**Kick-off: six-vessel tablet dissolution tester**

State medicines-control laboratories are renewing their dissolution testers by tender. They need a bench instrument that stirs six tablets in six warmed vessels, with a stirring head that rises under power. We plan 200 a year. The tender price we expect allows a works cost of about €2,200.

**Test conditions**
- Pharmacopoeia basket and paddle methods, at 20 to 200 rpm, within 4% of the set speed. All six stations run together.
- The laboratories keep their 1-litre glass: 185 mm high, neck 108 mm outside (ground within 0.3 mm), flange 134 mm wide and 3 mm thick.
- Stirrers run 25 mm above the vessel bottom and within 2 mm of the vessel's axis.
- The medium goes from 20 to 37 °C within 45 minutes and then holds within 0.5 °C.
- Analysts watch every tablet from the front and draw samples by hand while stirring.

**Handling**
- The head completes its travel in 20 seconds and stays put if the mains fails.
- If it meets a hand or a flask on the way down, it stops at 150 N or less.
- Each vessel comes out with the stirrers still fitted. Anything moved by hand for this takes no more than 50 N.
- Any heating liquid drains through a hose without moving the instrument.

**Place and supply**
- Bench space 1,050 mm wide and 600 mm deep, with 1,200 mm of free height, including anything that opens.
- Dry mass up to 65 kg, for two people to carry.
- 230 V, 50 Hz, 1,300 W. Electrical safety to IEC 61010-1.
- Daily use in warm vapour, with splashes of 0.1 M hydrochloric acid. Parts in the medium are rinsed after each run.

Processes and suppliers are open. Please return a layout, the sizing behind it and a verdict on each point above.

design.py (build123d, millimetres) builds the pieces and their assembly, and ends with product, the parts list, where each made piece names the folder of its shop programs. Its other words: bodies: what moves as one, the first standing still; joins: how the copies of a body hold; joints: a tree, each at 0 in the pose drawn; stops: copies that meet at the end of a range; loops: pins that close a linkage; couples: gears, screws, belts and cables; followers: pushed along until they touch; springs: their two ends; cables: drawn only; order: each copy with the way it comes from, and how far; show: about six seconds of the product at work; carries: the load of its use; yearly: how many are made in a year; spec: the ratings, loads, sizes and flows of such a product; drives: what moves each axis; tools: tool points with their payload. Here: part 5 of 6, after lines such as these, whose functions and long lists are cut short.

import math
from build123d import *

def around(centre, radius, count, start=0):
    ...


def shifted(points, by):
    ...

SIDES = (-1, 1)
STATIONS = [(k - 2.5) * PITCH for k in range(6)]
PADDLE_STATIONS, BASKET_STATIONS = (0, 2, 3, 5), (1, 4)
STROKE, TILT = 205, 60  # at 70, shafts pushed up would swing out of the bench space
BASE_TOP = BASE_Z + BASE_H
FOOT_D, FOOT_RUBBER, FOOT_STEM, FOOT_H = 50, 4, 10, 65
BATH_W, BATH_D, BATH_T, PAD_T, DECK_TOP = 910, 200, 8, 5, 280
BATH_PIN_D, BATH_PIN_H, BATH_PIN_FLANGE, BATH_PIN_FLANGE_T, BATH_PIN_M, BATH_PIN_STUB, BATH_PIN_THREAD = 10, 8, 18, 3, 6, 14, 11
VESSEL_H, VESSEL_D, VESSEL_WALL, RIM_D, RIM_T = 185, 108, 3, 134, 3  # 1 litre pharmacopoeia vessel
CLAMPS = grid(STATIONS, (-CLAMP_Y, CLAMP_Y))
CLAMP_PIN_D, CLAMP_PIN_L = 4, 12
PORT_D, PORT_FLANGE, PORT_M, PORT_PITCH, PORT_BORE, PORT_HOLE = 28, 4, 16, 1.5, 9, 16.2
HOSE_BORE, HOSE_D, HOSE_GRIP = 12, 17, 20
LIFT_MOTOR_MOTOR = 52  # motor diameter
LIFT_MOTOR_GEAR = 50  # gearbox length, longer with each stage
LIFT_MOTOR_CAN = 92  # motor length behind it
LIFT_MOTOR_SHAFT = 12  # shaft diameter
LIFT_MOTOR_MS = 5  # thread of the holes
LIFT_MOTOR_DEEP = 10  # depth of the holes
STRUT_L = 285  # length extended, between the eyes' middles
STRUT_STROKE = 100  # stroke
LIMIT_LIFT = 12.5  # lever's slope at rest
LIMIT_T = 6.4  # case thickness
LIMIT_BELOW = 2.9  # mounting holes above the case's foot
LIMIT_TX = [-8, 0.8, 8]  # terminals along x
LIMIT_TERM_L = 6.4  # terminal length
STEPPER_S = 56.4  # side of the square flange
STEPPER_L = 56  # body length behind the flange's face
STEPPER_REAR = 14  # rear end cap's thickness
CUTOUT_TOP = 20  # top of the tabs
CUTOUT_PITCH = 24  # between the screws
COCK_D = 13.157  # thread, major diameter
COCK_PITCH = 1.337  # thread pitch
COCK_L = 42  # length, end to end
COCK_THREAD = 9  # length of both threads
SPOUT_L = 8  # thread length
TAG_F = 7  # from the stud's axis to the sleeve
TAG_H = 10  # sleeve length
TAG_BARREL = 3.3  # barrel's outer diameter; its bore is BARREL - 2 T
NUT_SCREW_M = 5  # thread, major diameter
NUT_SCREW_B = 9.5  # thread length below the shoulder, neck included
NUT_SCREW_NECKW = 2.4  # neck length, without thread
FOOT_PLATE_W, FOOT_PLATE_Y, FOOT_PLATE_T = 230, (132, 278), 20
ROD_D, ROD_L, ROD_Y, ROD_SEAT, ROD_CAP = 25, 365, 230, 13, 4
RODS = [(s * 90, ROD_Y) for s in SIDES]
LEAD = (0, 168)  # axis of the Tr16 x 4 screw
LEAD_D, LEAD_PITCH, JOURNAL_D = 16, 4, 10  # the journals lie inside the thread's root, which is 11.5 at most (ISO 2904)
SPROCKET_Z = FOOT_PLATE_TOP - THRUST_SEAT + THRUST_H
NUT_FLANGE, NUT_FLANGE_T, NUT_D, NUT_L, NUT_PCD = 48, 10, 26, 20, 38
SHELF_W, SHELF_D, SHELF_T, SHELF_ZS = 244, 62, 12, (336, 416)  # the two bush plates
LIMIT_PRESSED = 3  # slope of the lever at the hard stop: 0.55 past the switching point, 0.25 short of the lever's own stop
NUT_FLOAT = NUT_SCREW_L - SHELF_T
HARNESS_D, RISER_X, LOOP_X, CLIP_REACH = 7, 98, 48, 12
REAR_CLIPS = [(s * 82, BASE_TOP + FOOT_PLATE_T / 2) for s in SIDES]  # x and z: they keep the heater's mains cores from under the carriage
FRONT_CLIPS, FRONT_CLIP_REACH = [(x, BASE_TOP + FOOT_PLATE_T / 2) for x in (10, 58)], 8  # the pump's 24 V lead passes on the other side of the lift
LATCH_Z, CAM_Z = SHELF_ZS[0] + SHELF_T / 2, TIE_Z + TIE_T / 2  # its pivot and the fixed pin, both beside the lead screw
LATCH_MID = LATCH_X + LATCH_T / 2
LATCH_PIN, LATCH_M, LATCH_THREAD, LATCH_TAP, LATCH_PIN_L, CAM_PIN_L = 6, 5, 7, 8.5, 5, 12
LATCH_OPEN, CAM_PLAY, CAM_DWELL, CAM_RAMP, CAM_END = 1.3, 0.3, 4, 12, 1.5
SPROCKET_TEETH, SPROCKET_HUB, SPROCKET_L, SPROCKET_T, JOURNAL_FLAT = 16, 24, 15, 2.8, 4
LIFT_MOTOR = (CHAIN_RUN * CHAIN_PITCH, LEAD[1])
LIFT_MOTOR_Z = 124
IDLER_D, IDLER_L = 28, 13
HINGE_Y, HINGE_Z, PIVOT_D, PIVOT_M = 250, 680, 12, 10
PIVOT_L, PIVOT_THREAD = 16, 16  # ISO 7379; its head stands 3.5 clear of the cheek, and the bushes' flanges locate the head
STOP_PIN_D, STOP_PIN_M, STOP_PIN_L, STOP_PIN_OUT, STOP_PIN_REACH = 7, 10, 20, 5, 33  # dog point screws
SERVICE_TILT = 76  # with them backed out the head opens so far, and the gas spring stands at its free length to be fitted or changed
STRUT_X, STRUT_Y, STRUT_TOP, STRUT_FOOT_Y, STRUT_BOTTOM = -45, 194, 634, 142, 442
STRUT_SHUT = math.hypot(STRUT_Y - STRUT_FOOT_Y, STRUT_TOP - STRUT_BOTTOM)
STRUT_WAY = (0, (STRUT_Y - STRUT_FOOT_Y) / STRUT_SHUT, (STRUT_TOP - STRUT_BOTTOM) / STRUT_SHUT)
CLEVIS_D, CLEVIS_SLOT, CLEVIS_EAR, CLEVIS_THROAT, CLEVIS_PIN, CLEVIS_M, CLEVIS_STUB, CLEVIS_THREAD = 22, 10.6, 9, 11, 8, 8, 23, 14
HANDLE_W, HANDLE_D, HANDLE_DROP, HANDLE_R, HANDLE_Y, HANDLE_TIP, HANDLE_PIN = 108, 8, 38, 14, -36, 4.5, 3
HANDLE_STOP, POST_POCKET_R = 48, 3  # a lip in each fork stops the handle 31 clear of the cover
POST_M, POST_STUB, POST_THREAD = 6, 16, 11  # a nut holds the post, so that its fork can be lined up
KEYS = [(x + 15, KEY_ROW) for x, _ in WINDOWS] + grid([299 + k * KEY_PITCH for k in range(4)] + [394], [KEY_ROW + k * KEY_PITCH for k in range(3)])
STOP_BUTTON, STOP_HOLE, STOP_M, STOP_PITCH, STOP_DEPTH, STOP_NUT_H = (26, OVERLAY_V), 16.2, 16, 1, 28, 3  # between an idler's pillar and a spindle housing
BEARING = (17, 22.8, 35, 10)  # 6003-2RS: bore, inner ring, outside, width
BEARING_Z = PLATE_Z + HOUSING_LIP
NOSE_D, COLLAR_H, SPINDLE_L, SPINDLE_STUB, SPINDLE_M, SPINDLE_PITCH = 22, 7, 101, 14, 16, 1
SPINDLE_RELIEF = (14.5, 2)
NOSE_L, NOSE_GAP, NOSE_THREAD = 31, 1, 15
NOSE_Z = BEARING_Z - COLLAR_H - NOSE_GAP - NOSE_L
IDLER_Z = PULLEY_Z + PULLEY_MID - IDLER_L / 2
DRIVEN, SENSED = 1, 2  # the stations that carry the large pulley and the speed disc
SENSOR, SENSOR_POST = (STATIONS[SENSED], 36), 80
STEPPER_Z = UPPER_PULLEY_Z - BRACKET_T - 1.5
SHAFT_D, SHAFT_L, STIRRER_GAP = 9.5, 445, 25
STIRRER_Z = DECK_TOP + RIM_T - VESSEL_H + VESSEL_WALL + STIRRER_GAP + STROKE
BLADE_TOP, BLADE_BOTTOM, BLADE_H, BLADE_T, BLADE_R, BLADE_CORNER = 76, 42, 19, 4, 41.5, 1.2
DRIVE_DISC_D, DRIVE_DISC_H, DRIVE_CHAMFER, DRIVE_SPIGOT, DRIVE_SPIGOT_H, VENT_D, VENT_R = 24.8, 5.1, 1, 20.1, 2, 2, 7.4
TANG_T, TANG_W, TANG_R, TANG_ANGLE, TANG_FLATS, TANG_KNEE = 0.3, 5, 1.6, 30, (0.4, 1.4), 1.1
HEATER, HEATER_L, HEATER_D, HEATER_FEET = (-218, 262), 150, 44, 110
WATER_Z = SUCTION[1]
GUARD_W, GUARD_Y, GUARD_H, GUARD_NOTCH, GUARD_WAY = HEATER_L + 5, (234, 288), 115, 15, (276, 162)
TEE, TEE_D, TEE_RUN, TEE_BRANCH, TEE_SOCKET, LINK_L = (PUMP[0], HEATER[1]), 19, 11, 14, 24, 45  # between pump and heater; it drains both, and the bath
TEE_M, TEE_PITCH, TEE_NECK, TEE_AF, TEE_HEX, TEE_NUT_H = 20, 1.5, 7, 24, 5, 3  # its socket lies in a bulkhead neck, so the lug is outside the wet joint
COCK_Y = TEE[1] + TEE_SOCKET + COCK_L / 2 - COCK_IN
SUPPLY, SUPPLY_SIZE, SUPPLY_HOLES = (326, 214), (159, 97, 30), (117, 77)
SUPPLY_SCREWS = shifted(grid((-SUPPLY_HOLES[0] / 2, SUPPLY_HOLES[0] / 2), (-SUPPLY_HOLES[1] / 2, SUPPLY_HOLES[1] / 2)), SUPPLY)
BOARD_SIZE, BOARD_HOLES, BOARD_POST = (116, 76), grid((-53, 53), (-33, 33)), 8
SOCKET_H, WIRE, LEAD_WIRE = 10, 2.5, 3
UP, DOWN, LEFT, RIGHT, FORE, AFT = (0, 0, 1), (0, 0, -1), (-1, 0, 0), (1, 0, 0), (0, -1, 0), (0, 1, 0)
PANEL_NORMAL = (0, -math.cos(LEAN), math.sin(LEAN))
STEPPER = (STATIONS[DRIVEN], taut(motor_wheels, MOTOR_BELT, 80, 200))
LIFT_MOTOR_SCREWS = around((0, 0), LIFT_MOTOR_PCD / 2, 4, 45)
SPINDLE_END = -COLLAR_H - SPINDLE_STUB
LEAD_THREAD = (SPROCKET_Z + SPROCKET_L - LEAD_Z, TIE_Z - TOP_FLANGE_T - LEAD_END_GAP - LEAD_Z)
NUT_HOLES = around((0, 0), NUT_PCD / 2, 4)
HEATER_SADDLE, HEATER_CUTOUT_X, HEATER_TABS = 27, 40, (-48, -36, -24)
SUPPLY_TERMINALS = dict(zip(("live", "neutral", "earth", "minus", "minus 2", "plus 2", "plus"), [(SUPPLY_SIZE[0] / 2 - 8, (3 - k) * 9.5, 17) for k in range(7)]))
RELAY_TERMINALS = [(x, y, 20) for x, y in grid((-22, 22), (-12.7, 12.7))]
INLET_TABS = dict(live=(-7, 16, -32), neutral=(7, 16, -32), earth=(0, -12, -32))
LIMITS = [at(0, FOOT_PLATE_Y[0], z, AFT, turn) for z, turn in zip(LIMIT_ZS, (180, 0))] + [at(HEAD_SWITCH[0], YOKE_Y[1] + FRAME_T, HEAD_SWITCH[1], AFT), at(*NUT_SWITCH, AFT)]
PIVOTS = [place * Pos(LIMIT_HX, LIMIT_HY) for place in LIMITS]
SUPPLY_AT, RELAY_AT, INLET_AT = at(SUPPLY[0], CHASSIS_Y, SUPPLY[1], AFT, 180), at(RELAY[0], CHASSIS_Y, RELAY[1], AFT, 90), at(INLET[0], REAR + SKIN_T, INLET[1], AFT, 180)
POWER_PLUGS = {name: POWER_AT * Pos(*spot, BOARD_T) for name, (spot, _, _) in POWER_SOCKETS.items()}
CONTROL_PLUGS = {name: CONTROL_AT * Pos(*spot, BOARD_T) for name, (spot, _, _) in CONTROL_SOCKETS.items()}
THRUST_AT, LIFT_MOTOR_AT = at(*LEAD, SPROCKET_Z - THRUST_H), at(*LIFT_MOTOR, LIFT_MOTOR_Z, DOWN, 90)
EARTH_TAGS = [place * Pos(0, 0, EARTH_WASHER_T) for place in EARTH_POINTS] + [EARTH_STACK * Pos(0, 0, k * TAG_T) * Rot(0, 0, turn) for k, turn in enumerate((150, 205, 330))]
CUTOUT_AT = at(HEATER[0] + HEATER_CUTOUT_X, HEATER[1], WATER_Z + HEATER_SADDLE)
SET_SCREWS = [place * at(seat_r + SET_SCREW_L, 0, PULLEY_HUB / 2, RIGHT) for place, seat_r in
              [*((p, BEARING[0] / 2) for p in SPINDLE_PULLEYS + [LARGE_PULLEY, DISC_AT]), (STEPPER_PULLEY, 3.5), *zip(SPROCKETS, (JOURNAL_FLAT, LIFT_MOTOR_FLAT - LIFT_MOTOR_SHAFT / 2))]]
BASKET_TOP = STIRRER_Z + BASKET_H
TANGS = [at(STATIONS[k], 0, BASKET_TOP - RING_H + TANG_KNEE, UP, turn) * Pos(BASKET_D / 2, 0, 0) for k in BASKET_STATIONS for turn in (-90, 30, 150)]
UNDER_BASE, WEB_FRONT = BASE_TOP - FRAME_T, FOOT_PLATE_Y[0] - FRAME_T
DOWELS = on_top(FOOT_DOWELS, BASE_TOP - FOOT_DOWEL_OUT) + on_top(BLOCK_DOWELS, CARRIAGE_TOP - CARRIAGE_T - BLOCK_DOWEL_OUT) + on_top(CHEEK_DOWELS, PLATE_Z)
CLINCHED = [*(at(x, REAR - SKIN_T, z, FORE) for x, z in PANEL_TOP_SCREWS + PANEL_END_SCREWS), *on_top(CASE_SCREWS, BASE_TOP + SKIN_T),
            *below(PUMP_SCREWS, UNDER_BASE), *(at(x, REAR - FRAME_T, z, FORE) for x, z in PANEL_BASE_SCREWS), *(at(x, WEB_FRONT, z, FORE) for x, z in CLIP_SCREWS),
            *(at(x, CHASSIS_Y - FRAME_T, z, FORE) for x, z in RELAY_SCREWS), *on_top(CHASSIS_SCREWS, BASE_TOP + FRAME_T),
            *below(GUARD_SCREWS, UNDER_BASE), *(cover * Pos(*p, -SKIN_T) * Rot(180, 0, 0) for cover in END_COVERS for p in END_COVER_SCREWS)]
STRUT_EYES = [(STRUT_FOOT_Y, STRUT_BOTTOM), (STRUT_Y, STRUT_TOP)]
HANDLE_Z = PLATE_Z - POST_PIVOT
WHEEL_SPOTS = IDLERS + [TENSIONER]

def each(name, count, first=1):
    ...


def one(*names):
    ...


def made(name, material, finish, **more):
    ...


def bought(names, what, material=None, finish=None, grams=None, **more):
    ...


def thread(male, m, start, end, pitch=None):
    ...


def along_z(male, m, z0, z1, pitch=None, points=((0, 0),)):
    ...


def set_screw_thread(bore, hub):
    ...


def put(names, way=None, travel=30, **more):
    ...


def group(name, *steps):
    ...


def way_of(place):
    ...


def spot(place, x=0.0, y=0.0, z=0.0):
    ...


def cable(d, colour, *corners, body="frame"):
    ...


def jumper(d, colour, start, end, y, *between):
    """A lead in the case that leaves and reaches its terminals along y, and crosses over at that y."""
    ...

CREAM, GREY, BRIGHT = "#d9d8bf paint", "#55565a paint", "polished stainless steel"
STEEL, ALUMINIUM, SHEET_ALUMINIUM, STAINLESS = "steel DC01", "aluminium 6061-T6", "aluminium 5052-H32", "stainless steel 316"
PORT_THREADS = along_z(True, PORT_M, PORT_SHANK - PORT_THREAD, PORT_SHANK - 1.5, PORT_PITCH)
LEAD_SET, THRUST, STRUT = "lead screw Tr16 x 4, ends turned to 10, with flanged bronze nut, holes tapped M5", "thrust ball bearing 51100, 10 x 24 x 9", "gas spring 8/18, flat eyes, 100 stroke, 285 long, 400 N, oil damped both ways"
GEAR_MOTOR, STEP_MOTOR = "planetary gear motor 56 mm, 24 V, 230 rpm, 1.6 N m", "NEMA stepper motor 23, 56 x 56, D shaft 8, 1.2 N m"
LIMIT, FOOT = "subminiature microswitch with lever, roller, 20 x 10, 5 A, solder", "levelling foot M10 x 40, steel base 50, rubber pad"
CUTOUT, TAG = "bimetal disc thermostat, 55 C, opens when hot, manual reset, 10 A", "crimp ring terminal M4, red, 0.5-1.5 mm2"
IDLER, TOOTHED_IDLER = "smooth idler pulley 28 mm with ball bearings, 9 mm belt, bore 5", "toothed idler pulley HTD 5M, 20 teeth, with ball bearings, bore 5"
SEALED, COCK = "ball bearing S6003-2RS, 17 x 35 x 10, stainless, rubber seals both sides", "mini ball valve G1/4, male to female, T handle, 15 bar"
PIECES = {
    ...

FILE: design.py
    **made("Lower clevis", "free-cutting steel 11SMnPb30", "zinc steel", threads=along_z(True, CLEVIS_M, -CLEVIS_STUB, CLEVIS_THREAD - CLEVIS_STUB)), **made("Upper clevis", "free-cutting steel 11SMnPb30", "zinc steel"),
    **made("Idler pillar", "free-cutting steel 11SMnPb30", "zinc steel"), **made("Tensioner pillar", "free-cutting steel 11SMnPb30", "zinc steel"),
    **{k: v for name in ("Bath floor", "Bath front", "Bath rear", "Bath end", "Deck", "Vessel clamp") for k, v in made(name, "acrylic", "clear").items()},
    **made("Bath pad", "rubber EPDM", "#6f8a70 rubber"), **made("Port gasket", "rubber EPDM", "black rubber"), **made("Clamp spring", "stainless steel 304", "stainless steel"),
    **made("Suction port", STAINLESS, BRIGHT, threads=PORT_THREADS), **made("Return port", "acetal (POM)", "black plastic", threads=PORT_THREADS),
    **made("Spindle", "stainless steel 303", BRIGHT, threads=along_z(True, SPINDLE_M, SPINDLE_END, -COLLAR_H - SPINDLE_RELIEF[1], SPINDLE_PITCH)),
    **made("Nose", "stainless steel 304", BRIGHT, threads=along_z(False, SPINDLE_M, NOSE_L - NOSE_THREAD, NOSE_L, SPINDLE_PITCH)),
    **made("Collet", "acetal (POM)", "white plastic", flexible=True),
    **made("Handle", "stainless steel 304", "chrome"), **made("Handle post", "stainless steel 303", "chrome", threads=along_z(True, POST_M, -POST_STUB, POST_THREAD - POST_STUB)),
    **{k: v for name in ("Paddle shaft", "Paddle blade", "Basket shaft", "Drive disc", "Basket ring") for k, v in made(name, STAINLESS, BRIGHT).items()},
    **made("Basket clip", STAINLESS, BRIGHT, flexible=True),  # cut from spring-hard strip
    **{k: v for name in ("Display board", "Control board", "Power board") for k, v in made(name, "FR4", "green plastic").items()},

    **bought("Foot plate screw", "ISO4762 M6x16"), **bought("Rod screw", "ISO4762 M8x25"), **bought("Tie screw", "ISO10642 M8x25"), **bought("Clevis screw", "ISO10642 M6x25"),
    **bought("Yoke screw, Idler screw", "ISO4762 M5x20"), **bought("Bush screw", "ISO4762 M5x12"), **bought("Block screw", "ISO4762 M5x50"), **bought("Upright screw", "ISO10642 M5x20"),
    **bought("Housing screw", "ISO4762 M4x12"), **bought("Stepper screw", "ISO4762 M4x16"), **bought("Limit screw", "ISO4762 M2x12"), **bought("Set screw", "ISO4026 M4x6"),
    **bought("Lift motor screw, Bracket screw, Holder screw", "ISO7380 M5x10"), **bought("Web screw", "ISO7380 M5x12"), **bought("Heater screw", "ISO7380 M5x8"),
    **bought("Slide screw", "ISO7380 M5x16"), **bought("Clip screw, Pump screw, Case screw, Panel screw, End screw, Guard screw", "ISO7380 M4x6"), **bought("Lead clip screw, Switch bracket screw", "ISO7380 M4x10"),
    **bought("Cheek screw", "ISO7380 M5x20", finish="stainless steel"), **bought("Pillar screw", "ISO10642 M6x20", finish="stainless steel"), **bought("Deck screw", "ISO7380 M3x16", finish="stainless steel"),  # A2, as they stand in the vapour
    **bought("Sleeve screw, Chassis screw, Relay screw, Wall screw, Sensor screw, Cover screw, Switch screw", "ISO7380 M4x8"),
    **bought("Supply screw", "ISO7380 M3x5"), **bought("Board screw, Cut-out screw", "ISO7380 M3x6"), **bought("Display screw, Inlet screw", "ISO7380 M3x8"), **bought("Driver screw", "ISO7380 M3x10"),
    **bought("Stop bolt", "ISO4017 M8x50"), **bought("Levelling bolt", "ISO4017 M8x25"), **bought("Lock nut", "ISO4035 M8"), **bought("Foot nut, Stop nut", "ISO4035 M10"),
    **bought("Inlet nut", "ISO4032 M3"), **bought("Earth nut", "ISO4032 M4"), **bought("Earth washer", "ISO7089 M4"), **bought("Earth stud", "STUD M4x15"), **bought("Bond stud", "STUD M4x8"),
    **bought("Stepper nut", "ISO10511 M4"), **bought("Post nut", "ISO7040 M6"), **bought("Clevis nut", "ISO7040 M8"), **bought("Hatch nut", "DIN1587 M3"), **bought("Hatch stud", "STUD M3x5"),
    **bought("Clinch nut", "CLINCH M4"), **bought("Bracket nut", "CLINCH M5"), **bought("Panel standoff, Chassis standoff", "STANDOFF M3x10"),
    **bought("Dowel", "ISO2338 4x20"), **bought("Handle pin", "ISO2338 3x16"), **bought("Pin clip", "DIN6799 6"), **bought("Latch washer", "ISO7089 M6"), **bought("Drag ring", "ORING 9x1.5"),
    **bought("Pin nut", "ISO4032 M6"), **bought("Pin washer", "thick washer DIN 7349 M6, 17 x 3, zinc steel", "steel", "zinc steel", 4.6),
    **bought("Stop pin", "set screw with dog point ISO 4028 M10 x 20, 45H", "steel 12.9", "black steel", 9, threads=along_z(True, STOP_PIN_M, 0, STOP_PIN_L - STOP_PIN_OUT)),
    **bought("Bearing outer ring", SEALED, "stainless steel 420", "ground steel", 28), **bought("Bearing inner ring", SEALED, "stainless steel 420", "ground steel", 11),
    **bought("Foot", FOOT, "steel", "chrome", 130, threads=along_z(True, FOOT_STEM, 25, FOOT_H)), **bought("Foot rubber", FOOT, "rubber", "black rubber", 9),
    **bought("Guide rod", "hardened ground shaft 25 h6 x 365, ends tapped M8", "hardened shaft steel", "ground steel", 1390, threads=along_z(False, 8, 0, 20) + along_z(False, 8, ROD_L, ROD_L - 20)),
    **bought("Ball bush", "linear ball bush 25 x 40 x 59, flanged, 980 N", "bearing steel", "ground steel", 340),
    **bought("Journal bush", "sintered bronze bush 10 x 16 x 10", "sintered bronze", "bronze", 8.1), **bought("Top bush", "flanged sintered bush 10 x 16 x 10, flange 22 x 3", "sintered bronze", "bronze", 11.6),
    **bought("Pivot bush", "sintered bronze bush, flanged, 12 x 16 x 12", "sintered bronze", "bronze", 9),
    **bought("Thrust race", THRUST, "bearing steel 100Cr6", "ground steel", 7.4), **bought("Thrust balls", THRUST, "bearing steel 100Cr6", "bright steel", 5),
    **bought("Thrust washer", THRUST, "bearing steel 100Cr6", "ground steel", 7.6),
    **bought("Lead screw", LEAD_SET, "steel C45", "steel", 460, threads=along_z(True, LEAD_D, *LEAD_THREAD, LEAD_PITCH)),
    **bought("Lead nut", LEAD_SET, "bronze", "bronze", 190, threads=along_z(False, LEAD_D, -NUT_FLANGE_T, NUT_L, LEAD_PITCH) + along_z(False, NUT_SCREW_M, 0, -NUT_FLANGE_T, points=NUT_HOLES)),
    **bought("Lift gearbox", GEAR_MOTOR, "steel and zinc", "steel", 650, threads=along_z(False, LIFT_MOTOR_MS, 0, -LIFT_MOTOR_DEEP, points=LIFT_MOTOR_SCREWS)),
    **bought("Lift motor", GEAR_MOTOR, "zinc steel", "grey zinc steel", 900), **bought("Lift motor shaft", GEAR_MOTOR, "steel C45", "steel", 35.3),
    **bought("Stepper motor", STEP_MOTOR, "die-cast aluminium", "aluminium", 105.8), **bought("Stepper stator", STEP_MOTOR, "laminated steel", "black paint", 584.8),
    **bought("Stepper shaft", STEP_MOTOR, "stainless steel 303", "ground steel", 9.4), **bought("Stepper leads", STEP_MOTOR, "copper wire in pvc", "red plastic", 0.36),
    **bought("Sprocket", "sprocket 04C-1, 16 teeth, bore 10", "steel C45", "steel", 52, threads=set_screw_thread(JOURNAL_D, SPROCKET_HUB)),
    **bought("Motor sprocket", "sprocket 04C-1, 16 teeth, bore 12", "steel C45", "steel", 48, threads=set_screw_thread(LIFT_MOTOR_SHAFT, SPROCKET_HUB)),
    **bought("Lift chain", "roller chain 04C-1, simplex, 70 pitches, with connecting link", "steel", "steel", 62),
    **bought("Spindle pulley", "timing pulley HTD 5M, 30 teeth, 9 mm belt, bore 17", "aluminium 6061", "aluminium", 60, threads=set_screw_thread(BEARING[0], 30)),
    **bought("Large pulley", "timing pulley HTD 5M, 48 teeth, 9 mm belt, bore 17", "aluminium 6061", "aluminium", 155, threads=set_screw_thread(BEARING[0], 30)),
    **bought("Motor pulley", "timing pulley HTD 5M, 16 teeth, 9 mm belt, bore 8", "aluminium 6061", "aluminium", 18, threads=set_screw_thread(8, 19)),
    **bought("Idler", IDLER, "aluminium 6061", "aluminium", 22), **bought("Idler hub", IDLER, "bearing steel", "steel", 4),
    **bought("Tensioner", TOOTHED_IDLER, "aluminium 6061", "aluminium", 24), **bought("Tensioner hub", TOOTHED_IDLER, "bearing steel", "steel", 4),
    **bought("Motor belt", "timing belt round-tooth 5 mm, 9 wide, endless, 450 long, 90 teeth", "rubber", "black rubber", 14, flexible=True),
    **bought("Spindle belt", "timing belt round-tooth 5 mm, 9 wide, endless, 1790 long, 358 teeth", "rubber", "black rubber", 55, flexible=True),
    **bought("Buffer ring", "rubber washer 26 x 38 x 2", "rubber NBR", "black rubber", 1.5),
    **bought("Pivot screw", "shoulder screw 12 x 16, M10, ISO 7379, 12.9", "steel 12.9", "black steel", 40, threads=along_z(True, PIVOT_M, -PIVOT_L, -PIVOT_L - PIVOT_THREAD)),
    **bought("Pivot washer", "small washer ISO 7092 M10, 10.5 x 18 x 1.6, hardened, 300 HV", "hardened steel", "zinc steel", 2.1),
    **bought("Nut screw", "shoulder screw 6 x 16, M5, ISO 7379, 12.9", "steel 12.9", "black steel", 7.3, threads=along_z(True, NUT_SCREW_M, -NUT_SCREW_NECKW, -NUT_SCREW_B)),
    **bought("Latch screw", "shoulder screw 6 x 5, M5, 12.9", "steel 12.9", "black steel", 4.5, threads=along_z(True, LATCH_M, -LATCH_PIN_L, -LATCH_PIN_L - LATCH_THREAD)),
    **bought("Cam screw", "shoulder screw 6 x 12, M5, 12.9", "steel 12.9", "black steel", 6, threads=along_z(True, LATCH_M, -CAM_PIN_L, -CAM_PIN_L - LATCH_THREAD)),
    **bought("Clamp screw", "shoulder screw 4 x 12, M3, stainless", "stainless steel 304", BRIGHT, 2.4, threads=along_z(True, 3, -CLAMP_PIN_L, -CLAMP_PIN_L - 7)),
    **bought("Gas spring tube", STRUT, "mild steel S235", "black paint", 108), **bought("Gas spring rod", STRUT, "steel C35", "chrome", 76),
    **bought("Clevis pin", "clevis pin 8 x 25 with groove", "steel", "zinc steel", 12),
    **bought("Wave spring", "wave spring washer for a 35 mm bearing, free height 3, 40 N", "spring steel", "blackened spring steel", 1, flexible=True),
    **bought("Housing circlip", "bore circlip DIN 472 35 x 1.5, groove 37 x 1.6", "spring steel", "blackened spring steel", 3.5, flexible=True),
    **bought("Spindle circlip", "shaft circlip DIN 471 17 x 1, groove 16.2 x 1.1", "spring steel", "blackened spring steel", 0.8, flexible=True),
    **bought("Limit switch", LIMIT, "pbt", "black plastic", 1.3), **bought("Limit lever", LIMIT, "stainless steel 301", "stainless steel", 0.25), **bought("Limit terminals", LIMIT, "brass", "silver-plated", 0.28),
    **bought("Harness clip", "nylon P-clip 7 mm, M4", "PA6", "white plastic", 1), **bought("Lead clip", "nylon P-clip 3 mm, M4", "PA6", "white plastic", 0.4), **bought("Hose holder", "nylon P-clip 17 mm, M5", "PA6", "white plastic", 3),
    **bought("Ribbon clip", "self-adhesive clip for 20-way flat cable", "PA6", "white plastic", 1),
    **bought("Case grommet", "push-in rubber grommet for a 25 mm hole, bore 20, 1 mm panel", "rubber", "black rubber", 1.8),
    **bought("Shaft grommet, Lead grommet", "push-in rubber grommet for a 16 mm hole, bore 10.5, 1 mm panel", "rubber", "black rubber", 1),
    **bought("Mains inlet", "IEC appliance inlet with switch, filter and fuse, C14, 10 A, screwed", "pa6", "black plastic", 55),
    **bought("Earth tag", TAG, "copper, tinned", "tin", 0.56), **bought("Tag sleeve", TAG, "pvc", "red plastic", 0.08),
    **bought("Power supply", "enclosed power supply 24 V 150 W, 6.5 A, 159 x 97 x 30", "aluminium", "aluminium", 480, threads=along_z(False, 3, 0, 4, points=shifted(SUPPLY_SCREWS, (-SUPPLY[0], -SUPPLY[1])))),
    **bought("Heater relay", "solid state relay 25 A, 24 to 380 V AC, control 3 to 32 V DC", "plastic on aluminium", "white plastic", 103),
    **bought("Stepper driver", "microstep driver module, 20 to 50 V, 4.2 A", "aluminium", "black paint", 230),
    **bought("Speed sensor", "slotted optical sensor 5 V, gap 4.5", "pc", "black plastic", 2),
    **bought("Board standoff", "hexagon standoff M3 x 8, male to female", "brass", "brass", 1.6, threads=along_z(True, 3, 0, -6) + along_z(False, 3, BOARD_POST, BOARD_POST - 6)),
    **bought("Sensor post", "hexagon standoff M4 x 80, male to female", "brass", "brass", 29, threads=along_z(True, 4, 0, -6) + along_z(False, 4, SENSOR_POST, SENSOR_POST - 8)),
    **bought("Power socket", "JST VH connector, 2 ways, 10 A", "pa6", "white plastic", 1.2), **bought("Two-way socket", "JST XH connector, 2 ways, 3 A", "pa6", "white plastic", 0.4),
    **bought("Three-way socket", "JST XH connector, 3 ways, 3 A", "pa6", "white plastic", 0.5), **bought("Probe socket", "JST XH connector, 4 ways, 3 A", "pa6", "white plastic", 0.6),
    **bought("Driver socket", "JST XH connector, 6 ways, 3 A", "pa6", "white plastic", 0.9), **bought("Lift socket", "JST VH connector, 3 ways, 10 A", "pa6", "white plastic", 1.7),
    **bought("Harness socket", "JST XH connector, 10 ways, 3 A", "pa6", "white plastic", 1.5), **bought("Ribbon socket", "IDC box connector, 20 ways", "pbt", "black plastic", 4),
    **bought("Display", "segment LCD glass 4 digits, 12 pins at 2.54, 50 x 28", "glass", "#6b7040 plastic", 9),
    **bought("Stop button", "emergency stop button for a 16 mm hole, red 29 mm head on a yellow collar, latching, turn to release, one opening contact", "pa6", "red plastic", 15,
             threads=along_z(True, STOP_M, -12, -1, STOP_PITCH)),
    **bought("Button nut", "thin panel nut M16 x 1, hexagon 19, 3 thick, brass", "brass", "brass", 3, threads=along_z(False, STOP_M, 0, STOP_NUT_H, STOP_PITCH)),
    **bought("Key switch", "tact switch 6 x 6, 11 high, 1.6 N", "pa6", "black plastic", 0.4), **bought("Lamp", "LED 3 mm, red, on a 2.5 mm spacer", "epoxy", "dark red plastic", 0.2),
    **bought("Pump", "magnetic drive water pump 24 V 18 W, 12 l/min", "PPS-GF40", "black plastic", 380),
    **bought("Pump buffer", "anti-vibration mount 12 x 8, M4 male to female", "rubber on steel", "black rubber", 3, threads=along_z(True, 4, 0, -6) + along_z(False, 4, 8, 3.5)),
    **bought("Heater", "flow heater 230 V 1100 W with thermal fuse, 12 mm tails", "stainless steel 304", "stainless steel", 620,
             threads=along_z(False, 5, BASE_TOP - WATER_Z, BASE_TOP - WATER_Z + 8, points=[(s * HEATER_FEET / 2, 0) for s in SIDES])
             + along_z(False, 3, HEATER_SADDLE, HEATER_SADDLE - 6, points=[(HEATER_CUTOUT_X + s * CUTOUT_PITCH / 2, 0) for s in SIDES])),
    **bought("Thermal cut-out", CUTOUT, "phenolic", "black plastic", 2.4), **bought("Cut-out cap", CUTOUT, "aluminium", "aluminium", 0.8),
    **bought("Cut-out bracket", CUTOUT, "zinc steel", "zinc steel", 1.5), **bought("Cut-out tabs", CUTOUT, "tinned brass", "tin", 1.4),
    **{k: v for name, grams in (("Suction hose", 13), ("Link hose", 6), ("Return hose", 106)) for k, v in bought(name, "braided silicone hose 12 x 17", "silicone", "white rubber", grams, tube=HOSE_D).items()},
    **bought("Hose clip", "ear hose clip 17 mm", "stainless steel 304", "stainless steel", 2, flexible=True),
    **bought("Port clip", "worm-drive hose clip 12 to 20 mm, band 9 wide", "stainless steel 304", "stainless steel", 8),
    **bought("Drain tee", "bulkhead tee with two 12 mm hose tails and a G1/4 socket in an M20 x 1.5 neck, brass", "brass", "brass", 90,
             threads=along_z(False, COCK_D, TEE_SOCKET, TEE_SOCKET - COCK_THREAD, COCK_PITCH) + along_z(True, TEE_M, TEE_SOCKET, TEE_SOCKET - TEE_NECK, TEE_PITCH)),
    **bought("Tee nut", "thin panel nut M20x1.5, hexagon 24, 3 thick, brass", "brass", "brass", 5, threads=along_z(False, TEE_M, 0, TEE_NUT_H, TEE_PITCH)),
    **bought("Spout seal", "flat sealing ring DIN 7603 14 x 18 x 1.5, copper, for G1/4", "copper, annealed", "copper", 1.28),
    **bought("Drain valve", COCK, "brass", "nickel", 62, threads=[thread(s < 0, COCK_D, (s * COCK_L / 2, 0, 0), (s * (COCK_L / 2 - COCK_THREAD), 0, 0), COCK_PITCH) for s in SIDES]),
    **bought("Drain handle", COCK, "aluminium", "red paint", 7),
    **bought("Drain spout", "hose barb fitting G1/4, hose 10 mm, straight, brass", "brass", "brass", 23.9, threads=along_z(True, COCK_D, 0, -SPOUT_L, COCK_PITCH)),
    **bought("Temperature probe", "digital temperature sensor with a water level output, 5 V, in an M16 x 1.5 bulkhead housing with plug", "PP", "black plastic", 9, threads=PORT_THREADS),
    **bought("Port nut", "panel nut M16 x 1.5, 22 across flats", "PA6-GF30", "#d0d0c8 plastic", 1.5, threads=along_z(False, PORT_M, 0, 5, PORT_PITCH)),
    **bought("Vessel", "dissolution vessel 1000 ml, 185 high, borosilicate glass, neck ground to 108 within 0.3", "glass", "clear", 440),
    **bought("Basket cloth", "wire cloth cup, 40 mesh, 22.2 x 33", STAINLESS, "stainless steel", 3),
}

STIRRERS = {**{k: [f"Paddle shaft-{n}", f"Paddle blade-{n}"] for n, k in enumerate(PADDLE_STATIONS, 1)},
            **{k: [f"Basket shaft-{n}", f"Drive disc-{n}", *each("Basket clip", 3, 3 * n - 2), *each("Basket ring", 2, 2 * n - 1), f"Basket cloth-{n}"] for n, k in enumerate(BASKET_STATIONS, 1)}}
ON_SPINDLE = {DRIVEN: ["Large pulley-1", "Set screw-7"], SENSED: ["Speed disc-1", "Set screw-8"]}
WHEELS = each("Idler", 5) + ["Tensioner-1"]
WHEEL_JOINTS = [f"idler {n}" for n in range(1, 6)] + ["tensioner"]
PANEL_PARTS = each("Display", 3) + each("Key switch", len(KEYS)) + each("Lamp", 3)
POWER_PARTS = one("Power socket", "Lift socket") + each("Two-way socket", 4) + one("Probe socket", "Harness socket")
CONTROL_PARTS = ["Three-way socket-1", *each("Two-way socket", 3, 5), "Harness socket-2", "Driver socket-1", "Ribbon socket-1"]

BODIES = {
    "frame": one("Base pan"),
    "carriage": [*one("Lower bush plate", "Upper bush plate", "Left upright", "Right upright", "Carriage top", "Switch bracket", "Lower clevis", "Clevis nut", "Clevis pin", "Pin clip"), *each("Ball bush", 4), *each("Bush screw", 16),
                 *each("Nut spring", 4), *each("Upright screw", 8), *each("Sleeve half", 2), *each("Sleeve screw", 4), *each("Hinge block", 2), *each("Block screw", 4), *each("Pivot washer", 2), *each("Pivot screw", 2),
                 "Harness clip-4", "Clip screw-4", *one("Latch washer", "Latch screw"), *each("Dowel", 4, 3),
                 *each("Switch bracket screw", 2), "Limit switch-4", "Limit terminals-4", *each("Limit screw", 2, 7), "Switch strip-3", *each("Lead clip", 2, 3), *each("Lead clip screw", 2, 3)],
    "nut": one("Lead nut") + each("Nut screw", 2),
    "latch": one("Tilt latch"), "drain": one("Drain handle"),
    "lead screw": [*one("Lead screw", "Sprocket", "Thrust washer"), "Set screw-10"],
    "lift rotor": ["Lift motor shaft-1", "Motor sprocket-1", "Set screw-11"],
    "lower lever": ["Limit lever-1"], "upper lever": ["Limit lever-2"], "head lever": ["Limit lever-3"], "nut lever": ["Limit lever-4"],
    "strut rod": one("Gas spring rod"), "strut tube": one("Gas spring tube"),
    "head": [*one("Spindle plate", "Yoke", "Recess wall", "Upper clevis", "Clevis screw", "Tensioner slide", "Tensioner pillar", "Tensioner hub", "Spindle belt", "Motor belt", "Stepper bracket", "Stepper motor",
                  "Stepper stator", "Stepper leads", "Stepper driver", "Sensor post", "Speed sensor", "Sensor screw", "Control board", "Head cover", "Overlay", "Display board"), "Clevis pin-2", "Pin clip-2", "Ribbon socket-2",
             *each("Cheek", 2), *each("Cheek screw", 6), *each("Pivot bush", 2), *each("Stop pin", 2), *each("Yoke screw", 6), *each("Levelling bolt", 2), *each("Lock nut", 3, 2), "Latch collar-1", *each("Wall screw", 2),
             *each("Handle post", 2), *each("Handle pin", 2), *each("Spindle housing", 6), *each("Housing screw", 18), *each("Bearing outer ring", 12), *each("Outer spacer", 6), *each("Wave spring", 6), *each("Housing circlip", 6),
             *each("Idler pillar", 5), *each("Idler hub", 5), *each("Idler screw", 6), *each("Slide screw", 2), *each("Stepper screw", 4), *each("Bracket screw", 4, 5), *each("Driver screw", 2),
             *each("Pillar screw", 6), *each("Stepper nut", 4), *each("Post nut", 2), *each("Ribbon clip", 2), "Harness clip-5", "Clip screw-5",
             *one("Switch plate", "Window pane", "Stop button", "Button nut"), "Limit switch-3", "Limit terminals-3", *each("Limit screw", 2, 5), *each("Switch screw", 2), *each("Stop nut", 2), *each("Dowel", 4, 7),
             *each("Board standoff", 4), *each("Board screw", 4, 5), *each("Cover screw", 8), *each("Shaft grommet", 6), *each("Panel standoff", 8), *each("Display screw", 8), *PANEL_PARTS, *CONTROL_PARTS],
    "handle": one("Handle"),
    "stepper rotor": [*one("Stepper shaft", "Motor pulley"), "Set screw-9"],
    **{f"spindle {n}": [f"{name}-{n}" for name in ("Spindle", "Bearing spacer", "Spindle circlip", "Drag ring", "Collet", "Spindle pulley", "Set screw")] + each("Bearing inner ring", 2, 2 * n - 1) + ON_SPINDLE.get(n - 1, []) for n in range(1, 7)},
    **{f"nose {n}": [f"Nose-{n}"] for n in range(1, 7)},
    **{f"stirrer {k + 1}": STIRRERS[k] for k in range(6)},
    **{joint: [wheel] for joint, wheel in zip(WHEEL_JOINTS, WHEELS)},
    **{f"clamp {n}": [f"Vessel clamp-{n}"] for n in range(1, 13)},
}

CLINCH_HOSTS = [sheet for sheet, count in (("Case hood-1", 3), ("Case end-1", 2), ("Case end-2", 2), ("Case hood-1", 4), ("Base pan-1", 7), ("Column web-1", 3), ("Chassis-1", 4),
                                        ("Base pan-1", 2), ("Case end-1", 4), ("Case end-2", 4)) for _ in range(count)]
DOWEL_HOSTS = ["Foot plate-1"] * 2 + ["Carriage top-1"] * 4 + ["Spindle plate-1"] * 4
JOINS = [
    *([name, "Base pan-1", "weld"] for name in each("Base rail", 2) + each("Foot boss", 4) + one("Drain lug")),  # MIG stitches
    *([name, "Case hood-1", "weld"] for name in each("Case end", 2) + one("Splash wall", "Column front", "Column rear")), [*one("Column front", "Column rear"), "weld"], [*each("Sleeve half", 2), "weld"],  # TIG, ground flush
    *([nut, sheet, "press"] for nut, sheet in zip(each("Clinch nut", len(CLINCHED)), CLINCH_HOSTS)),
    *([name, "Base pan-1", "press"] for name in each("Bracket nut", 4)), ["Earth stud-1", "Base pan-1", "press"], ["Bond stud-1", "Rear panel-1", "press"], ["Bond stud-2", "Case hood-1", "press"],
    *([name, "Column rear-1", "press"] for name in each("Hatch stud", 4)), *([name, "Chassis-1", "press"] for name in each("Chassis standoff", 4)),
    *([name, "Head cover-1", "press"] for name in each("Panel standoff", 8)), *([name, "Head cover-1", "glue"] for name in one("Overlay", "Window pane") + each("Ribbon clip", 2)),
    ["Thrust race-1", "Foot plate-1", "rests"], ["Journal bush-1", "Foot plate-1", "press"], ["Top bush-1", "Top tie-1", "press"],
    *([f"{name}-{n}", f"{host}-{n}", "press"] for n in (1, 2) for name, host in (("Pivot bush", "Cheek"), ("Handle pin", "Handle post"))),
    *([dowel, host, "press"] for dowel, host in zip(each("Dowel", len(DOWELS)), DOWEL_HOSTS)),
    *([f"Buffer ring-{n}", "Top tie-1", "glue"] for n in (1, 2)), *([f"Pivot washer-{n}", f"Hinge block-{n}", "glue"] for n in (1, 2)),
    ["Drain valve-1", "Drain tee-1", "glue"],  # anaerobic pipe sealant on the thread; the valve is not bottomed, but stopped with its handle upright
    *([wall, "Bath floor-1", "glue"] for wall in one("Bath front", "Bath rear") + each("Bath end", 2)),  # two-part acrylic cement
    *([end, wall, "glue"] for end in each("Bath end", 2) for wall in one("Bath front", "Bath rear")),
    ["Bath pad-1", "Base pan-1", "glue"], ["Bath floor-1", "Bath pad-1", "rests"], *([name, "Deck-1", "rests"] for name in each("Vessel", 6)),
    *([clip, hose, "clamp"] for clip, hose in zip(["Port clip-1", *each("Hose clip", 6), "Port clip-2"], [h for h in ("Suction hose-1", *each("Link hose", 2), "Return hose-1") for _ in (0, 1)])),
    *([f"Link hose-{n}", tail, "crimp"] for n, unit in enumerate(one("Pump", "Heater"), 1) for tail in (unit, "Drain tee-1")),  # by the ear clips
    *([name, "Display board-1", "solder"] for name in PANEL_PARTS + ["Ribbon socket-2"]),
    *([name, "Power board-1", "solder"] for name in POWER_PARTS), *([name, "Control board-1", "solder"] for name in CONTROL_PARTS),
    *([*STIRRERS[k][:2], "weld"] for k in range(6)),  # TIG
    *([clip, STIRRERS[k][1], "weld"] for k in BASKET_STATIONS for clip in STIRRERS[k][2:5]),  # laser spots
    *([ring, STIRRERS[k][7], "weld"] for k in BASKET_STATIONS for ring in STIRRERS[k][5:7]),
    *([STIRRERS[k][6], clip, "snap"] for k in BASKET_STATIONS for clip in STIRRERS[k][2:5]),
]


def joint(name, kind, on, moves, point, axis, span=None, **more):
    return {"name": name, "type": kind, "on": on, "moves": moves, "at": list(point), "axis": list(axis), **({"range": list(span)} if span else {}), **more}


NOSE_SLACK = 180  # degrees that free a shaft
SHAFT_OUT = STIRRER_Z + SHAFT_L - NOSE_Z

SHAFT_UP = {k: NOSE_Z - SPINDLE_PITCH * NOSE_SLACK / 360 - (STIRRER_Z + BLADE_H if k in PADDLE_STATIONS else BASKET_TOP + DRIVE_DISC_H + TANG_T) for k in range(6)}
SWITCHES = [("lower lever", "frame", LIMIT_LIFT, "Lower bush plate-1"), ("upper lever", "frame", LIMIT_PRESSED, "Lower bush plate-1"), ("head lever", "head", LIMIT_PRESSED, "Carriage top-1"),
            ("nut lever", "carriage", LIMIT_PRESSED, "Nut screw-2")]
JOINTS = [
    joint("lift", "slide", "frame", "carriage", (*RODS[0], SHELF_ZS[0]), UP, (-STROKE, 0)),
    joint("nut", "slide", "carriage", "nut", (*LEAD, SHELF_ZS[0]), UP, (-NUT_FLOAT, 0), holds_by="load"),  # the carriage's weight keeps it shut
    joint("lead screw", "hinge", "frame", "lead screw", (*LEAD, SPROCKET_Z), UP),
    joint("lift rotor", "hinge", "frame", "lift rotor", (*LIFT_MOTOR, LIFT_MOTOR_Z), UP),
    joint("latch", "hinge", "carriage", "latch", (LATCH_MID, LEAD[1], LATCH_Z), LEFT, (-LATCH_OPEN, 0.1)),
    joint("drain", "hinge", "frame", "drain", (TEE[0], COCK_Y, WATER_Z), UP, (0, 90), holds_by=one("Drain valve", "Drain handle")),
    joint("tilt", "hinge", "carriage", "head", (0, HINGE_Y, HINGE_Z), LEFT, (0, TILT), holds_by=one("Gas spring tube", "Gas spring rod")),  # the latch frees it only with the lift raised
    *(joint(name, "hinge", on, name, spot(place, z=LIMIT_T / 2), FORE, (slope - LIMIT_LIFT, slope - 2)) for (name, on, slope, _), place in zip(SWITCHES, PIVOTS)),
    joint("strut swing", "hinge", "carriage", "strut rod", (STRUT_X, *STRUT_EYES[0]), RIGHT),
    joint("strut stroke", "slide", "strut rod", "strut tube", (STRUT_X, *STRUT_EYES[1]), STRUT_WAY, (STRUT_L - STRUT_STROKE - STRUT_SHUT, STRUT_L - STRUT_SHUT)),
    joint("handle", "hinge", "head", "handle", (0, HANDLE_Y, HANDLE_Z), LEFT, (-100, HANDLE_STOP), holds_by="hand"),
    joint("stepper rotor", "hinge", "head", "stepper rotor", (*STEPPER, STEPPER_Z), UP),
    *(joint(f"spindle {k + 1}", "hinge", "head", f"spindle {k + 1}", (x, 0, BEARING_Z), UP) for k, x in enumerate(STATIONS)),
    *(joint(f"nose {k + 1}", "screw", f"spindle {k + 1}", f"nose {k + 1}", (x, 0, NOSE_Z + NOSE_L - 5), UP, (-360 * SPINDLE_STUB / SPINDLE_PITCH, 0), pitch=SPINDLE_PITCH, comes_out=True) for k, x in enumerate(STATIONS)),
    *(joint(f"depth {k + 1}", "slide", f"spindle {k + 1}", f"stirrer {k + 1}", (x, 0, BEARING_Z), UP, (-SHAFT_OUT, SHAFT_UP[k]), comes_out=True, after={f"nose {k + 1}": -NOSE_SLACK},
            holds_by=[f"Collet-{k + 1}", STIRRERS[k][0]]) for k, x in enumerate(STATIONS)),
    *(joint(name, "hinge", "head", name, (*point, IDLER_Z + IDLER_L / 2), UP) for name, point in zip(WHEEL_JOINTS, WHEEL_SPOTS)),
    *(joint(f"clamp {n}", "hinge", "frame", f"clamp {n}", (*point, DECK_TOP + RIM_T), UP, holds_by=[f"Clamp spring-{n}", f"Vessel clamp-{n}"]) for n, point in enumerate(CLAMPS, 1)),
]

STIR = f"spindle {DRIVEN + 1}"
COUPLES = [
    {"follows": "lead screw", "drive": "lift", "ratio": -360 / LEAD_PITCH, "between": one("Lead screw", "Lead nut"), "unit": True},
    {"follows": "lift rotor", "drive": "lead screw", "between": ["Motor sprocket-1", "Sprocket-1"], "belt": "Lift chain-1"},
    {"follows": "stepper rotor", "drive": STIR, "between": one("Motor pulley", "Large pulley"), "belt": "Motor belt-1"},
    *({"follows": f"spindle {n}", "drive": STIR, "between": [f"Spindle pulley-{n}", f"Spindle pulley-{DRIVEN + 1}"], "belt": "Spindle belt-1"} for n in range(1, 7) if n != DRIVEN + 1),
    *({"follows": name, "drive": STIR, "between": [wheel, f"Spindle pulley-{DRIVEN + 1}"], "belt": "Spindle belt-1", "crossed": name != "tensioner"} for name, wheel in zip(WHEEL_JOINTS, WHEELS)),
]


def cartridge(n):
    bearing = lambda k: [f"Bearing outer ring-{k}", f"Bearing inner ring-{k}"]
    return group(f"cartridge {n}", put(f"Spindle housing-{n}"), put(bearing(2 * n - 1), UP, 65), put([f"Bearing spacer-{n}", f"Outer spacer-{n}"], UP, 55), put(bearing(2 * n), UP), put(f"Wave spring-{n}", UP),
                 put(f"Housing circlip-{n}", UP), put(f"Spindle-{n}", DOWN, 110), put(f"Spindle circlip-{n}", UP, 55), put(f"Drag ring-{n}", UP, 15))


def stirrer(k):
    shaft, *rest = STIRRERS[k]
    steps = [put(shaft), put(rest[0], DOWN)]
    if k in BASKET_STATIONS:
        tangs = TANGS[3 * BASKET_STATIONS.index(k):]
        steps += [*(put(clip, tuple(Plane(place).x_dir), 10) for clip, place in zip(rest[1:4], tangs)),
                  group(f"basket {k + 1}", put(rest[5]), put(rest[6], DOWN, 10), put(rest[4], DOWN, 10)), put(f"@basket {k + 1}", DOWN, 15)]
    return group(f"stirrer {k + 1}", *steps)


def set_screw(n):
    return put(f"Set screw-{n}", way_of(SET_SCREWS[n - 1]), 10)


def both(names, inward=False, travel=30):
    """The left half of these copies from the left and the right half from the right, or from between them."""
    half = len(names) // 2
    return [put(names[:half], RIGHT if inward else LEFT, travel), put(names[half:], LEFT if inward else RIGHT, travel)]


def earth(n, way):
    return [put(f"Earth washer-{n}", way, 15), put([f"Earth tag-{n}", f"Tag sleeve-{n}"], way, 15), put(f"Earth nut-{n}", way, 15)]


PANEL_BACK = tuple(-v for v in PANEL_NORMAL)
ORDER = [
    put("Base pan-1"), put(each("Bracket nut", 4) + each("Clinch nut", 4, 12) + each("Clinch nut", 2, 26), DOWN, 35), put(each("Clinch nut", 3, 16), FORE, 10), put("Earth stud-1", DOWN, 45),
    put(each("Base rail", 2), DOWN, 35), put(each("Foot boss", 4), DOWN, 35), put("Drain lug-1", UP),
    put(each("Bath pin", 3), UP), put(each("Pin washer", 3), DOWN, 35), put(each("Pin nut", 3), DOWN, 35),
    *(step for n in range(1, 5) for step in (group(f"foot {n}", put([f"Foot-{n}", f"Foot rubber-{n}"]), put(f"Foot nut-{n}", UP)), put(f"@foot {n}", DOWN))),
    *earth(1, UP), *(put([f"Earth tag-{n}", f"Tag sleeve-{n}"], UP) for n in (4, 5, 6)), put("Earth nut-4", UP),
    group("lift",
          put("Foot plate-1"), put(each("Dowel", 2), DOWN), put("Hose holder-1", UP), put("Holder screw-1", UP), put("Journal bush-1", UP), put(one("Thrust race", "Thrust balls", "Thrust washer"), UP), put("Sprocket-1", UP),
          put(each("Harness clip", 2, 6), AFT), put(each("Clip screw", 2, 6), AFT),
          put(each("Guide rod", 2), UP), put(each("Rod screw", 2), DOWN), put("Lock nut-1", UP), put("Stop bolt-1", UP, 25),
          group("carriage",
                put("Lower bush plate-1"), put(each("Ball bush", 2), UP, 60), put(each("Bush screw", 8), UP),
                put(each("Nut spring", 4), DOWN), put(one("Lead screw", "Lead nut"), DOWN, 125), put(each("Nut screw", 2), UP),
                group("nut switch", put("Switch bracket-1"), put(["Limit switch-4", "Limit lever-4", "Limit terminals-4"], FORE), put("Switch strip-3", FORE), put(each("Limit screw", 2, 7), AFT)),
                put("@nut switch", UP), put(each("Switch bracket screw", 2), UP),
                group("upper plate", put("Upper bush plate-1"), put(each("Ball bush", 2, 3), UP, 60), put(each("Bush screw", 8, 9), UP), put("Lower clevis-1", UP), put("Clevis nut-1", DOWN),
                      put(one("Gas spring rod", "Gas spring tube"), UP), put("Clevis pin-1", LEFT), put("Pin clip-1", AFT, 15),
                      put("Upper clevis-1", UP), put("Clevis pin-2", LEFT), put("Pin clip-2", AFT, 15)),
                put("Left upright-1", LEFT), put(each("Upright screw", 2), LEFT), put("@upper plate", AFT, 100), put(each("Upright screw", 2, 3), LEFT),
                put("Right upright-1", RIGHT), put(each("Upright screw", 4, 5), RIGHT), put(each("Lead clip", 2, 3), FORE), put(each("Lead clip screw", 2, 3), FORE)),
          put("@carriage", UP, 380), set_screw(10),
          group("tie", put("Top tie-1"), put("Top bush-1", DOWN), put(each("Buffer ring", 2), DOWN)), put("@tie", UP, 260), put(each("Tie screw", 2), UP),
          put("Latch washer-1", RIGHT), put("Tilt latch-1", RIGHT), put(one("Latch screw", "Cam screw"), RIGHT),
          group("web", put("Column web-1"), put(each("Clinch nut", 3, 19), FORE), *(put([f"Limit switch-{n}", f"Limit lever-{n}", f"Limit terminals-{n}"], AFT) for n in (1, 2)),
                put(each("Switch strip", 2), FORE), put(each("Limit screw", 4), AFT), put(each("Harness clip", 3), AFT), put(each("Clip screw", 3), AFT)),
          put("@web", FORE), put(each("Web screw", 5), FORE), put(each("Lead clip", 2), FORE), put(each("Lead clip screw", 2), FORE)),
    put("@lift", UP), put(each("Foot plate screw", 4), DOWN, 50),
    group("lift drive", put("Lift bracket-1"), put(one("Lift gearbox", "Lift motor", "Lift motor shaft"), UP, 40), put(each("Lift motor screw", 4), DOWN, 60), put("Motor sprocket-1", DOWN, 50), set_screw(11)),
    put("@lift drive", UP, 60), put(each("Bracket screw", 4), UP), put("Lift chain-1", in_place="wound"),
    group("pump", put("Drain tee-1"), put("Link hose-1", FORE), put("Link hose-2", RIGHT), put("Pump-1", FORE)),
    put(each("Pump buffer", 4), UP), put("@pump", path=[[0, -TEE_NECK - 2, 0], [0, 0, 60]]), put("Tee nut-1", AFT), put(each("Pump screw", 4), UP),
    put("Heater-1", path=[[HOSE_GRIP + 2, 0, 0], [0, 0, 60]]), put(each("Heater screw", 2), DOWN, 45), put(one("Thermal cut-out", "Cut-out cap", "Cut-out bracket", "Cut-out tabs"), UP), put(each("Cut-out screw", 2), UP),
    put(each("Hose clip", 4, 2), in_place="opened"), group("guard", put("Heater guard-1"), put("Lead grommet-1", RIGHT)), put("@guard", UP, 120), put(each("Guard screw", 2), UP),
    group("electrics", put("Chassis-1"), put(each("Clinch nut", 2, 22) + each("Chassis standoff", 4), FORE), put(each("Clinch nut", 2, 24), UP),
          put("Power supply-1", AFT), put(each("Supply screw", 4), FORE), put("Heater relay-1", AFT), put(each("Relay screw", 2), AFT),
          group("power board", put("Power board-1"), put(POWER_PARTS, AFT)), put("@power board", AFT), put(each("Board screw", 4), AFT)),
    put("@electrics", UP), put(each("Chassis screw", 2), DOWN, 45),
    group("case", put("Case hood-1"), put("Splash wall-1", DOWN, 215), *both(each("Case end", 2)), group("column", put("Column rear-1"), put(each("Hatch stud", 4), FORE), put("Column front-1", FORE)), put("@column", UP),
          put(each("Clinch nut", 7), FORE, 10), put(each("Clinch nut", 4, 8), UP, 10), put(each("Case grommet", 3), FORE), put("Bond stud-2", UP), *earth(3, DOWN),
          *both(each("Clinch nut", 8, 28), inward=True, travel=10), put("Lead grommet-2", RIGHT, 15)),
    put("@case", UP, 630), put(each("Case screw", 4), DOWN, 45), put(one("Drain valve", "Drain handle"), AFT), put("Spout seal-1", AFT), put("Drain spout-1", AFT),
    group("sleeve", put("Sleeve half-1"), put("Sleeve half-2", AFT), put("Carriage top-1", DOWN, 255), put(each("Dowel", 4, 3), UP), put(each("Sleeve screw", 4), UP), put("Harness clip-4", UP), put("Clip screw-4", UP)),
    put("@sleeve", UP, 280), put(each("Hinge block", 2), UP), put(each("Block screw", 4), UP, 55), *both(each("Pivot washer", 2), travel=10),
    group("head",
          put("Spindle plate-1"), put(each("Dowel", 4, 7), UP), *(step for n in range(1, 7) for step in (cartridge(n), put(f"@cartridge {n}", UP, 40))), put(each("Housing screw", 18), UP),
          put(each("Spindle pulley", 6), UP, 45), *(set_screw(n) for n in range(1, 7)),
          put(each("Idler pillar", 5), UP), put(each("Pillar screw", 5), DOWN),
          group("slide", put("Tensioner slide-1"), put("Tensioner pillar-1", UP), put("Pillar screw-6", DOWN)), put("@slide", UP), put(each("Slide screw", 2), UP),
          *(put([wheel, hub], UP) for wheel, hub in zip(WHEELS, each("Idler hub", 5) + ["Tensioner hub-1"])), put(each("Idler screw", 6), UP), put("Spindle belt-1", in_place="wound"),
          put("Large pulley-1", UP), set_screw(7), put("Speed disc-1", UP), set_screw(8), put("Sensor post-1", UP), put("Speed sensor-1", AFT), put("Sensor screw-1", UP),
          group("stirring drive", put("Stepper bracket-1"), put(one("Stepper motor", "Stepper stator", "Stepper leads", "Stepper shaft"), DOWN, 100), put(each("Stepper screw", 4), DOWN, 80), put(each("Stepper nut", 4), UP),
                put("Motor pulley-1", UP), set_screw(9)),
          group("cheeks", put("Yoke-1"), *(step for n, out, back in ((1, LEFT, RIGHT), (2, RIGHT, LEFT)) for step in (
              group(f"cheek {n}", put(f"Cheek-{n}"), put(f"Pivot bush-{n}", back)), put(f"@cheek {n}", out))), *both(each("Yoke screw", 6)),
                group("latch bolt", put("Levelling bolt-2"), put("Latch collar-1", UP), put("Lock nut-4", UP)),
                put(each("Lock nut", 2, 2), DOWN), put("Levelling bolt-1", DOWN), put("@latch bolt", DOWN), put("Harness clip-5", DOWN), put("Clip screw-5", DOWN),
                group("head switch", put("Switch plate-1"), put(["Limit switch-3", "Limit lever-3", "Limit terminals-3"], AFT), put(each("Limit screw", 2, 5), AFT)),
                put("@head switch", AFT), put(each("Switch screw", 2), AFT)),
          put("@cheeks", UP), put(each("Cheek screw", 6), DOWN), put("Recess wall-1", UP, 100), put(each("Wall screw", 2), UP),
          put("@stirring drive", UP), put(each("Bracket screw", 4, 5), UP), put("Motor belt-1", in_place="wound"),
          put("Stepper driver-1", UP), put(each("Driver screw", 2), UP), put(each("Board standoff", 4), UP),
          group("control board", put("Control board-1"), put(CONTROL_PARTS, UP)), put("@control board", UP), put(each("Board screw", 4, 5), UP),
          put(each("Handle post", 2), DOWN), put(each("Post nut", 2), UP), put("Handle-1", DOWN), *both(each("Handle pin", 2), inward=True, travel=20)),
    # The head is hung wide open, where the free gas spring meets the yoke; the stop pins go in once it has been pushed down onto the spring
    put("@head", UP, 80, turn={"at": [0, HINGE_Y, HINGE_Z], "axis": list(LEFT), "angle": SERVICE_TILT}), *both(each("Pivot screw", 2), travel=35), put("Clevis screw-1", UP),
    *both(each("Stop pin", 2)), *both(each("Stop nut", 2)),
    group("cover", put("Head cover-1"), put(each("Panel standoff", 8), PANEL_NORMAL, 15), put(each("Shaft grommet", 6), UP), put(each("Ribbon clip", 2), DOWN), put("Window pane-1", PANEL_BACK),
          group("display", put("Display board-1"), put(PANEL_PARTS, PANEL_NORMAL), put("Ribbon socket-2", PANEL_BACK)), put("@display", PANEL_BACK), put(each("Display screw", 8), PANEL_BACK), put("Overlay-1", PANEL_NORMAL),
          put("Stop button-1", PANEL_NORMAL, 35), put("Button nut-1", PANEL_BACK)),
    put("@cover", UP, 115), *both(each("Cover screw", 4)), put(each("Cover screw", 4, 5), AFT),
    put(each("Collet", 6), DOWN), put(each("Nose", 6), DOWN, 35), *(step for k in range(6) for step in (stirrer(k), put(f"@stirrer {k + 1}", DOWN, SHAFT_OUT + 5))),
    put("Bath pad-1", UP),
    group("bath", put("Bath floor-1"), put(one("Bath front", "Bath rear"), UP), *both(each("Bath end", 2)), put(each("Port gasket", 3), FORE),
          put(one("Suction port", "Return port", "Temperature probe"), FORE, 55), put(each("Port nut", 3), AFT, 45), put("Deck-1", UP), put(each("Deck screw", 6), UP),
          put(each("Vessel", 6), UP, 190), put(each("Vessel clamp", 12), UP), put(each("Clamp spring", 12), UP), put(each("Clamp screw", 12), UP)),
    put("@bath", path=[[0, 0, BATH_PIN_H - PAD_T + 0.3], [0, -260, 0]]),
    *(put(f"Port clip-{n}", path=[[0, HOSE_GRIP, 0], [s * 60, 0, 0]]) for n, s in enumerate(SIDES, 1)), put(one("Suction hose", "Return hose"), in_place="threaded"), put(["Hose clip-1", "Hose clip-6"], in_place="opened"),
    *both(each("End cover", 2)), *both(each("End screw", 8)),
    group("rear panel", put("Rear panel-1"), put("Bond stud-1", AFT), put("Mains inlet-1", AFT, 40), put(each("Inlet screw", 2), AFT), put(each("Inlet nut", 2), FORE), *earth(2, FORE)),
    put("@rear panel", AFT, 95), put(each("Panel screw", 10), AFT), put("Hatch-1", AFT), put(each("Hatch nut", 4), AFT),
]

# Electrics
#   230 V, 6 A: fused, switched and filtered inlet (10 A) -> supply, and -> solid-state relay -> 55 C cut-out, reset by hand -> 1100 W heater; 1 mm2 wires. The mains switch stops every drive.
#   Earth: inlet -> stud in the rear panel, and -> stud in the base -> a lead each to the supply, the heater and the case hood. The supply's minus is linked to earth, and no mains goes up to the head.
#   24 V, 6.5 A: supply -> power board. Two relays reverse the lift motor (1 A lifting), each coil in series with its limit switch;
#     a chopper ahead of the relays limits the current, to 1.8 A up (800 N) and 0.8 A down (280 N), and shuts down when a stall heats it; a resettable fuse opens on a short. Released, the relays short the motor and brake it.
#   24 V, 1.5 A fuse: the relay coils with their limit switches, the pump (0.75 A) and the heater relay, which is driven only while the probe is under water.
#   24 V, 2.5 A fuse: stirring relay -> harness -> control board -> microstep driver -> stepper (2.8 A a phase, under 2 A from the rail). The harness also carries up, down, pump, heat, the probe's line and the stop line.
#   Stop line: from the 1.5 A fuse up the harness, through the stop button and back, it feeds the coils of the stirring relay and of both lift relays. The controller reads it, and after a stop waits for a key.
#   5 V, 0.5 A: converter on the power board -> probe, and by the harness the controller, head switch, nut switch, speed sensor and, by the ribbon, the display board.
#     The two switches are in series. With either open, a transistor holds the down line low, and the controller stops the stirrers and waits for the up key.
SUPPLY_ENDS = {name: spot(SUPPLY_AT, *p) for name, p in SUPPLY_TERMINALS.items()}
INLET_ENDS = {name: spot(INLET_AT, *p) for name, p in INLET_TABS.items()}
RELAY_ENDS = [spot(RELAY_AT, *p) for p in RELAY_TERMINALS]  # two mains, then two control
POWER_ENDS, CONTROL_ENDS = ({name: spot(place, z=SOCKET_H) for name, place in plugs.items()} for plugs in (POWER_PLUGS, CONTROL_PLUGS))
HEATER_ENDS = [(HEATER[0] + x, HEATER[1], WATER_Z + HEATER_SADDLE + 12) for x in HEATER_TABS]  # earth, neutral, live
CUTOUT_ENDS = [spot(CUTOUT_AT, s * 6, 0, CUTOUT_TOP) for s in SIDES]
INLET_TAG, PANEL_TAG, HOOD_TAG, SUPPLY_TAG, HEATER_TAG, BOND_TAG = ([spot(place, TAG_F + TAG_H + run_on, 0, TAG_BARREL / 2) for run_on in (0, 24)] for place in EARTH_TAGS)
MOTOR_ENDS = [spot(LIFT_MOTOR_AT, s * 0.33 * LIFT_MOTOR_MOTOR, 0, -LIFT_MOTOR_GEAR - LIFT_MOTOR_CAN - 4) for s in SIDES]
STEPPER_END = (STEPPER[0], STEPPER[1] - STEPPER_S / 2 - 12, STEPPER_Z + 0.6 * STEPPER_REAR - STEPPER_L)
CLIP_STAND, LEAD_STAND = HARNESS_D / 2 + 1.7, LEAD_WIRE / 2 + 1.7
WEB_RUN = FOOT_PLATE_Y[0] + CLIP_STAND
BUNDLE = around((FOOT_PLATE_Y[1] + CLIP_STAND, REAR_CLIPS[0][1] + CLIP_REACH), 1.6, 3, 90)  # y and z of the heater's three cores in the rear clips
GUARD_BUNDLE = around(GUARD_WAY, 1.6, 3, 90)
FRONT_RUN = (WEB_FRONT - LEAD_STAND, FRONT_CLIPS[0][1] + FRONT_CLIP_REACH)  # y and z of the pump's lead in the front clips


def behind(k, x, z):
    """From x and z in the right bay, down through the rear clips."""
    y, low = BUNDLE[k]
    return [(x, y, z), (170, y, low)]


def to_heater(k, end):
    """Up from the rear clips, through the guard's grommet, and down onto a tab."""
    y, z = GUARD_BUNDLE[k]
    x = -122 + z - GUARD_WAY[1]
    return [(x, *BUNDLE[k]), (x, y, z), (end[0] + 18, y, z), (*end[:2], z), end]


def mains(name, colour, x):
    start, end = INLET_ENDS[name], SUPPLY_ENDS[name]
    return jumper(WIRE, colour, start, end, x)


def limit_lead(name, k, x, z, side):
    """To the common or the normally closed terminal."""
    end, start = spot(LIMITS[k], side * LIMIT_TX[-1], -LIMIT_BELOW - LIMIT_TERM_L, LIMIT_T / 2), spot(POWER_PLUGS[name], 1.25 * side, 0, SOCKET_H)
    x, y, z, aisle, over = x + side, 186 + 6 * k + side, z + side, 213 + 5 * k + side, end[2] + (12 if k else -10) + side
    return cable(1.5, "grey", start, (start[0], y, start[2]), (aisle, y, z), (aisle, 122, z), (135, 122, z), (118, end[1], z), (x, end[1], z), (x, end[1], over), (end[0], end[1], over), end)


def head_lead(side):
    """From the common or the normally open terminal, under the harness and through the cheek."""
    start, end = spot(LIMITS[2], LIMIT_TX[side < 0], -LIMIT_BELOW - LIMIT_TERM_L, LIMIT_T / 2), spot(CONTROL_PLUGS["tilt"], 1.25 * side, 0, SOCKET_H)
    x, top, low = 81 + side, 697.2 + side, 673.5 + side
    return cable(1.5, "grey", start, (*start[:2], top), (x, start[1], top), (x, start[1], low), (x, LOOP_Y, low), (170, LOOP_Y, low), (262, LOOP_Y + 4, low), (*end[:2], low), end, body="head")
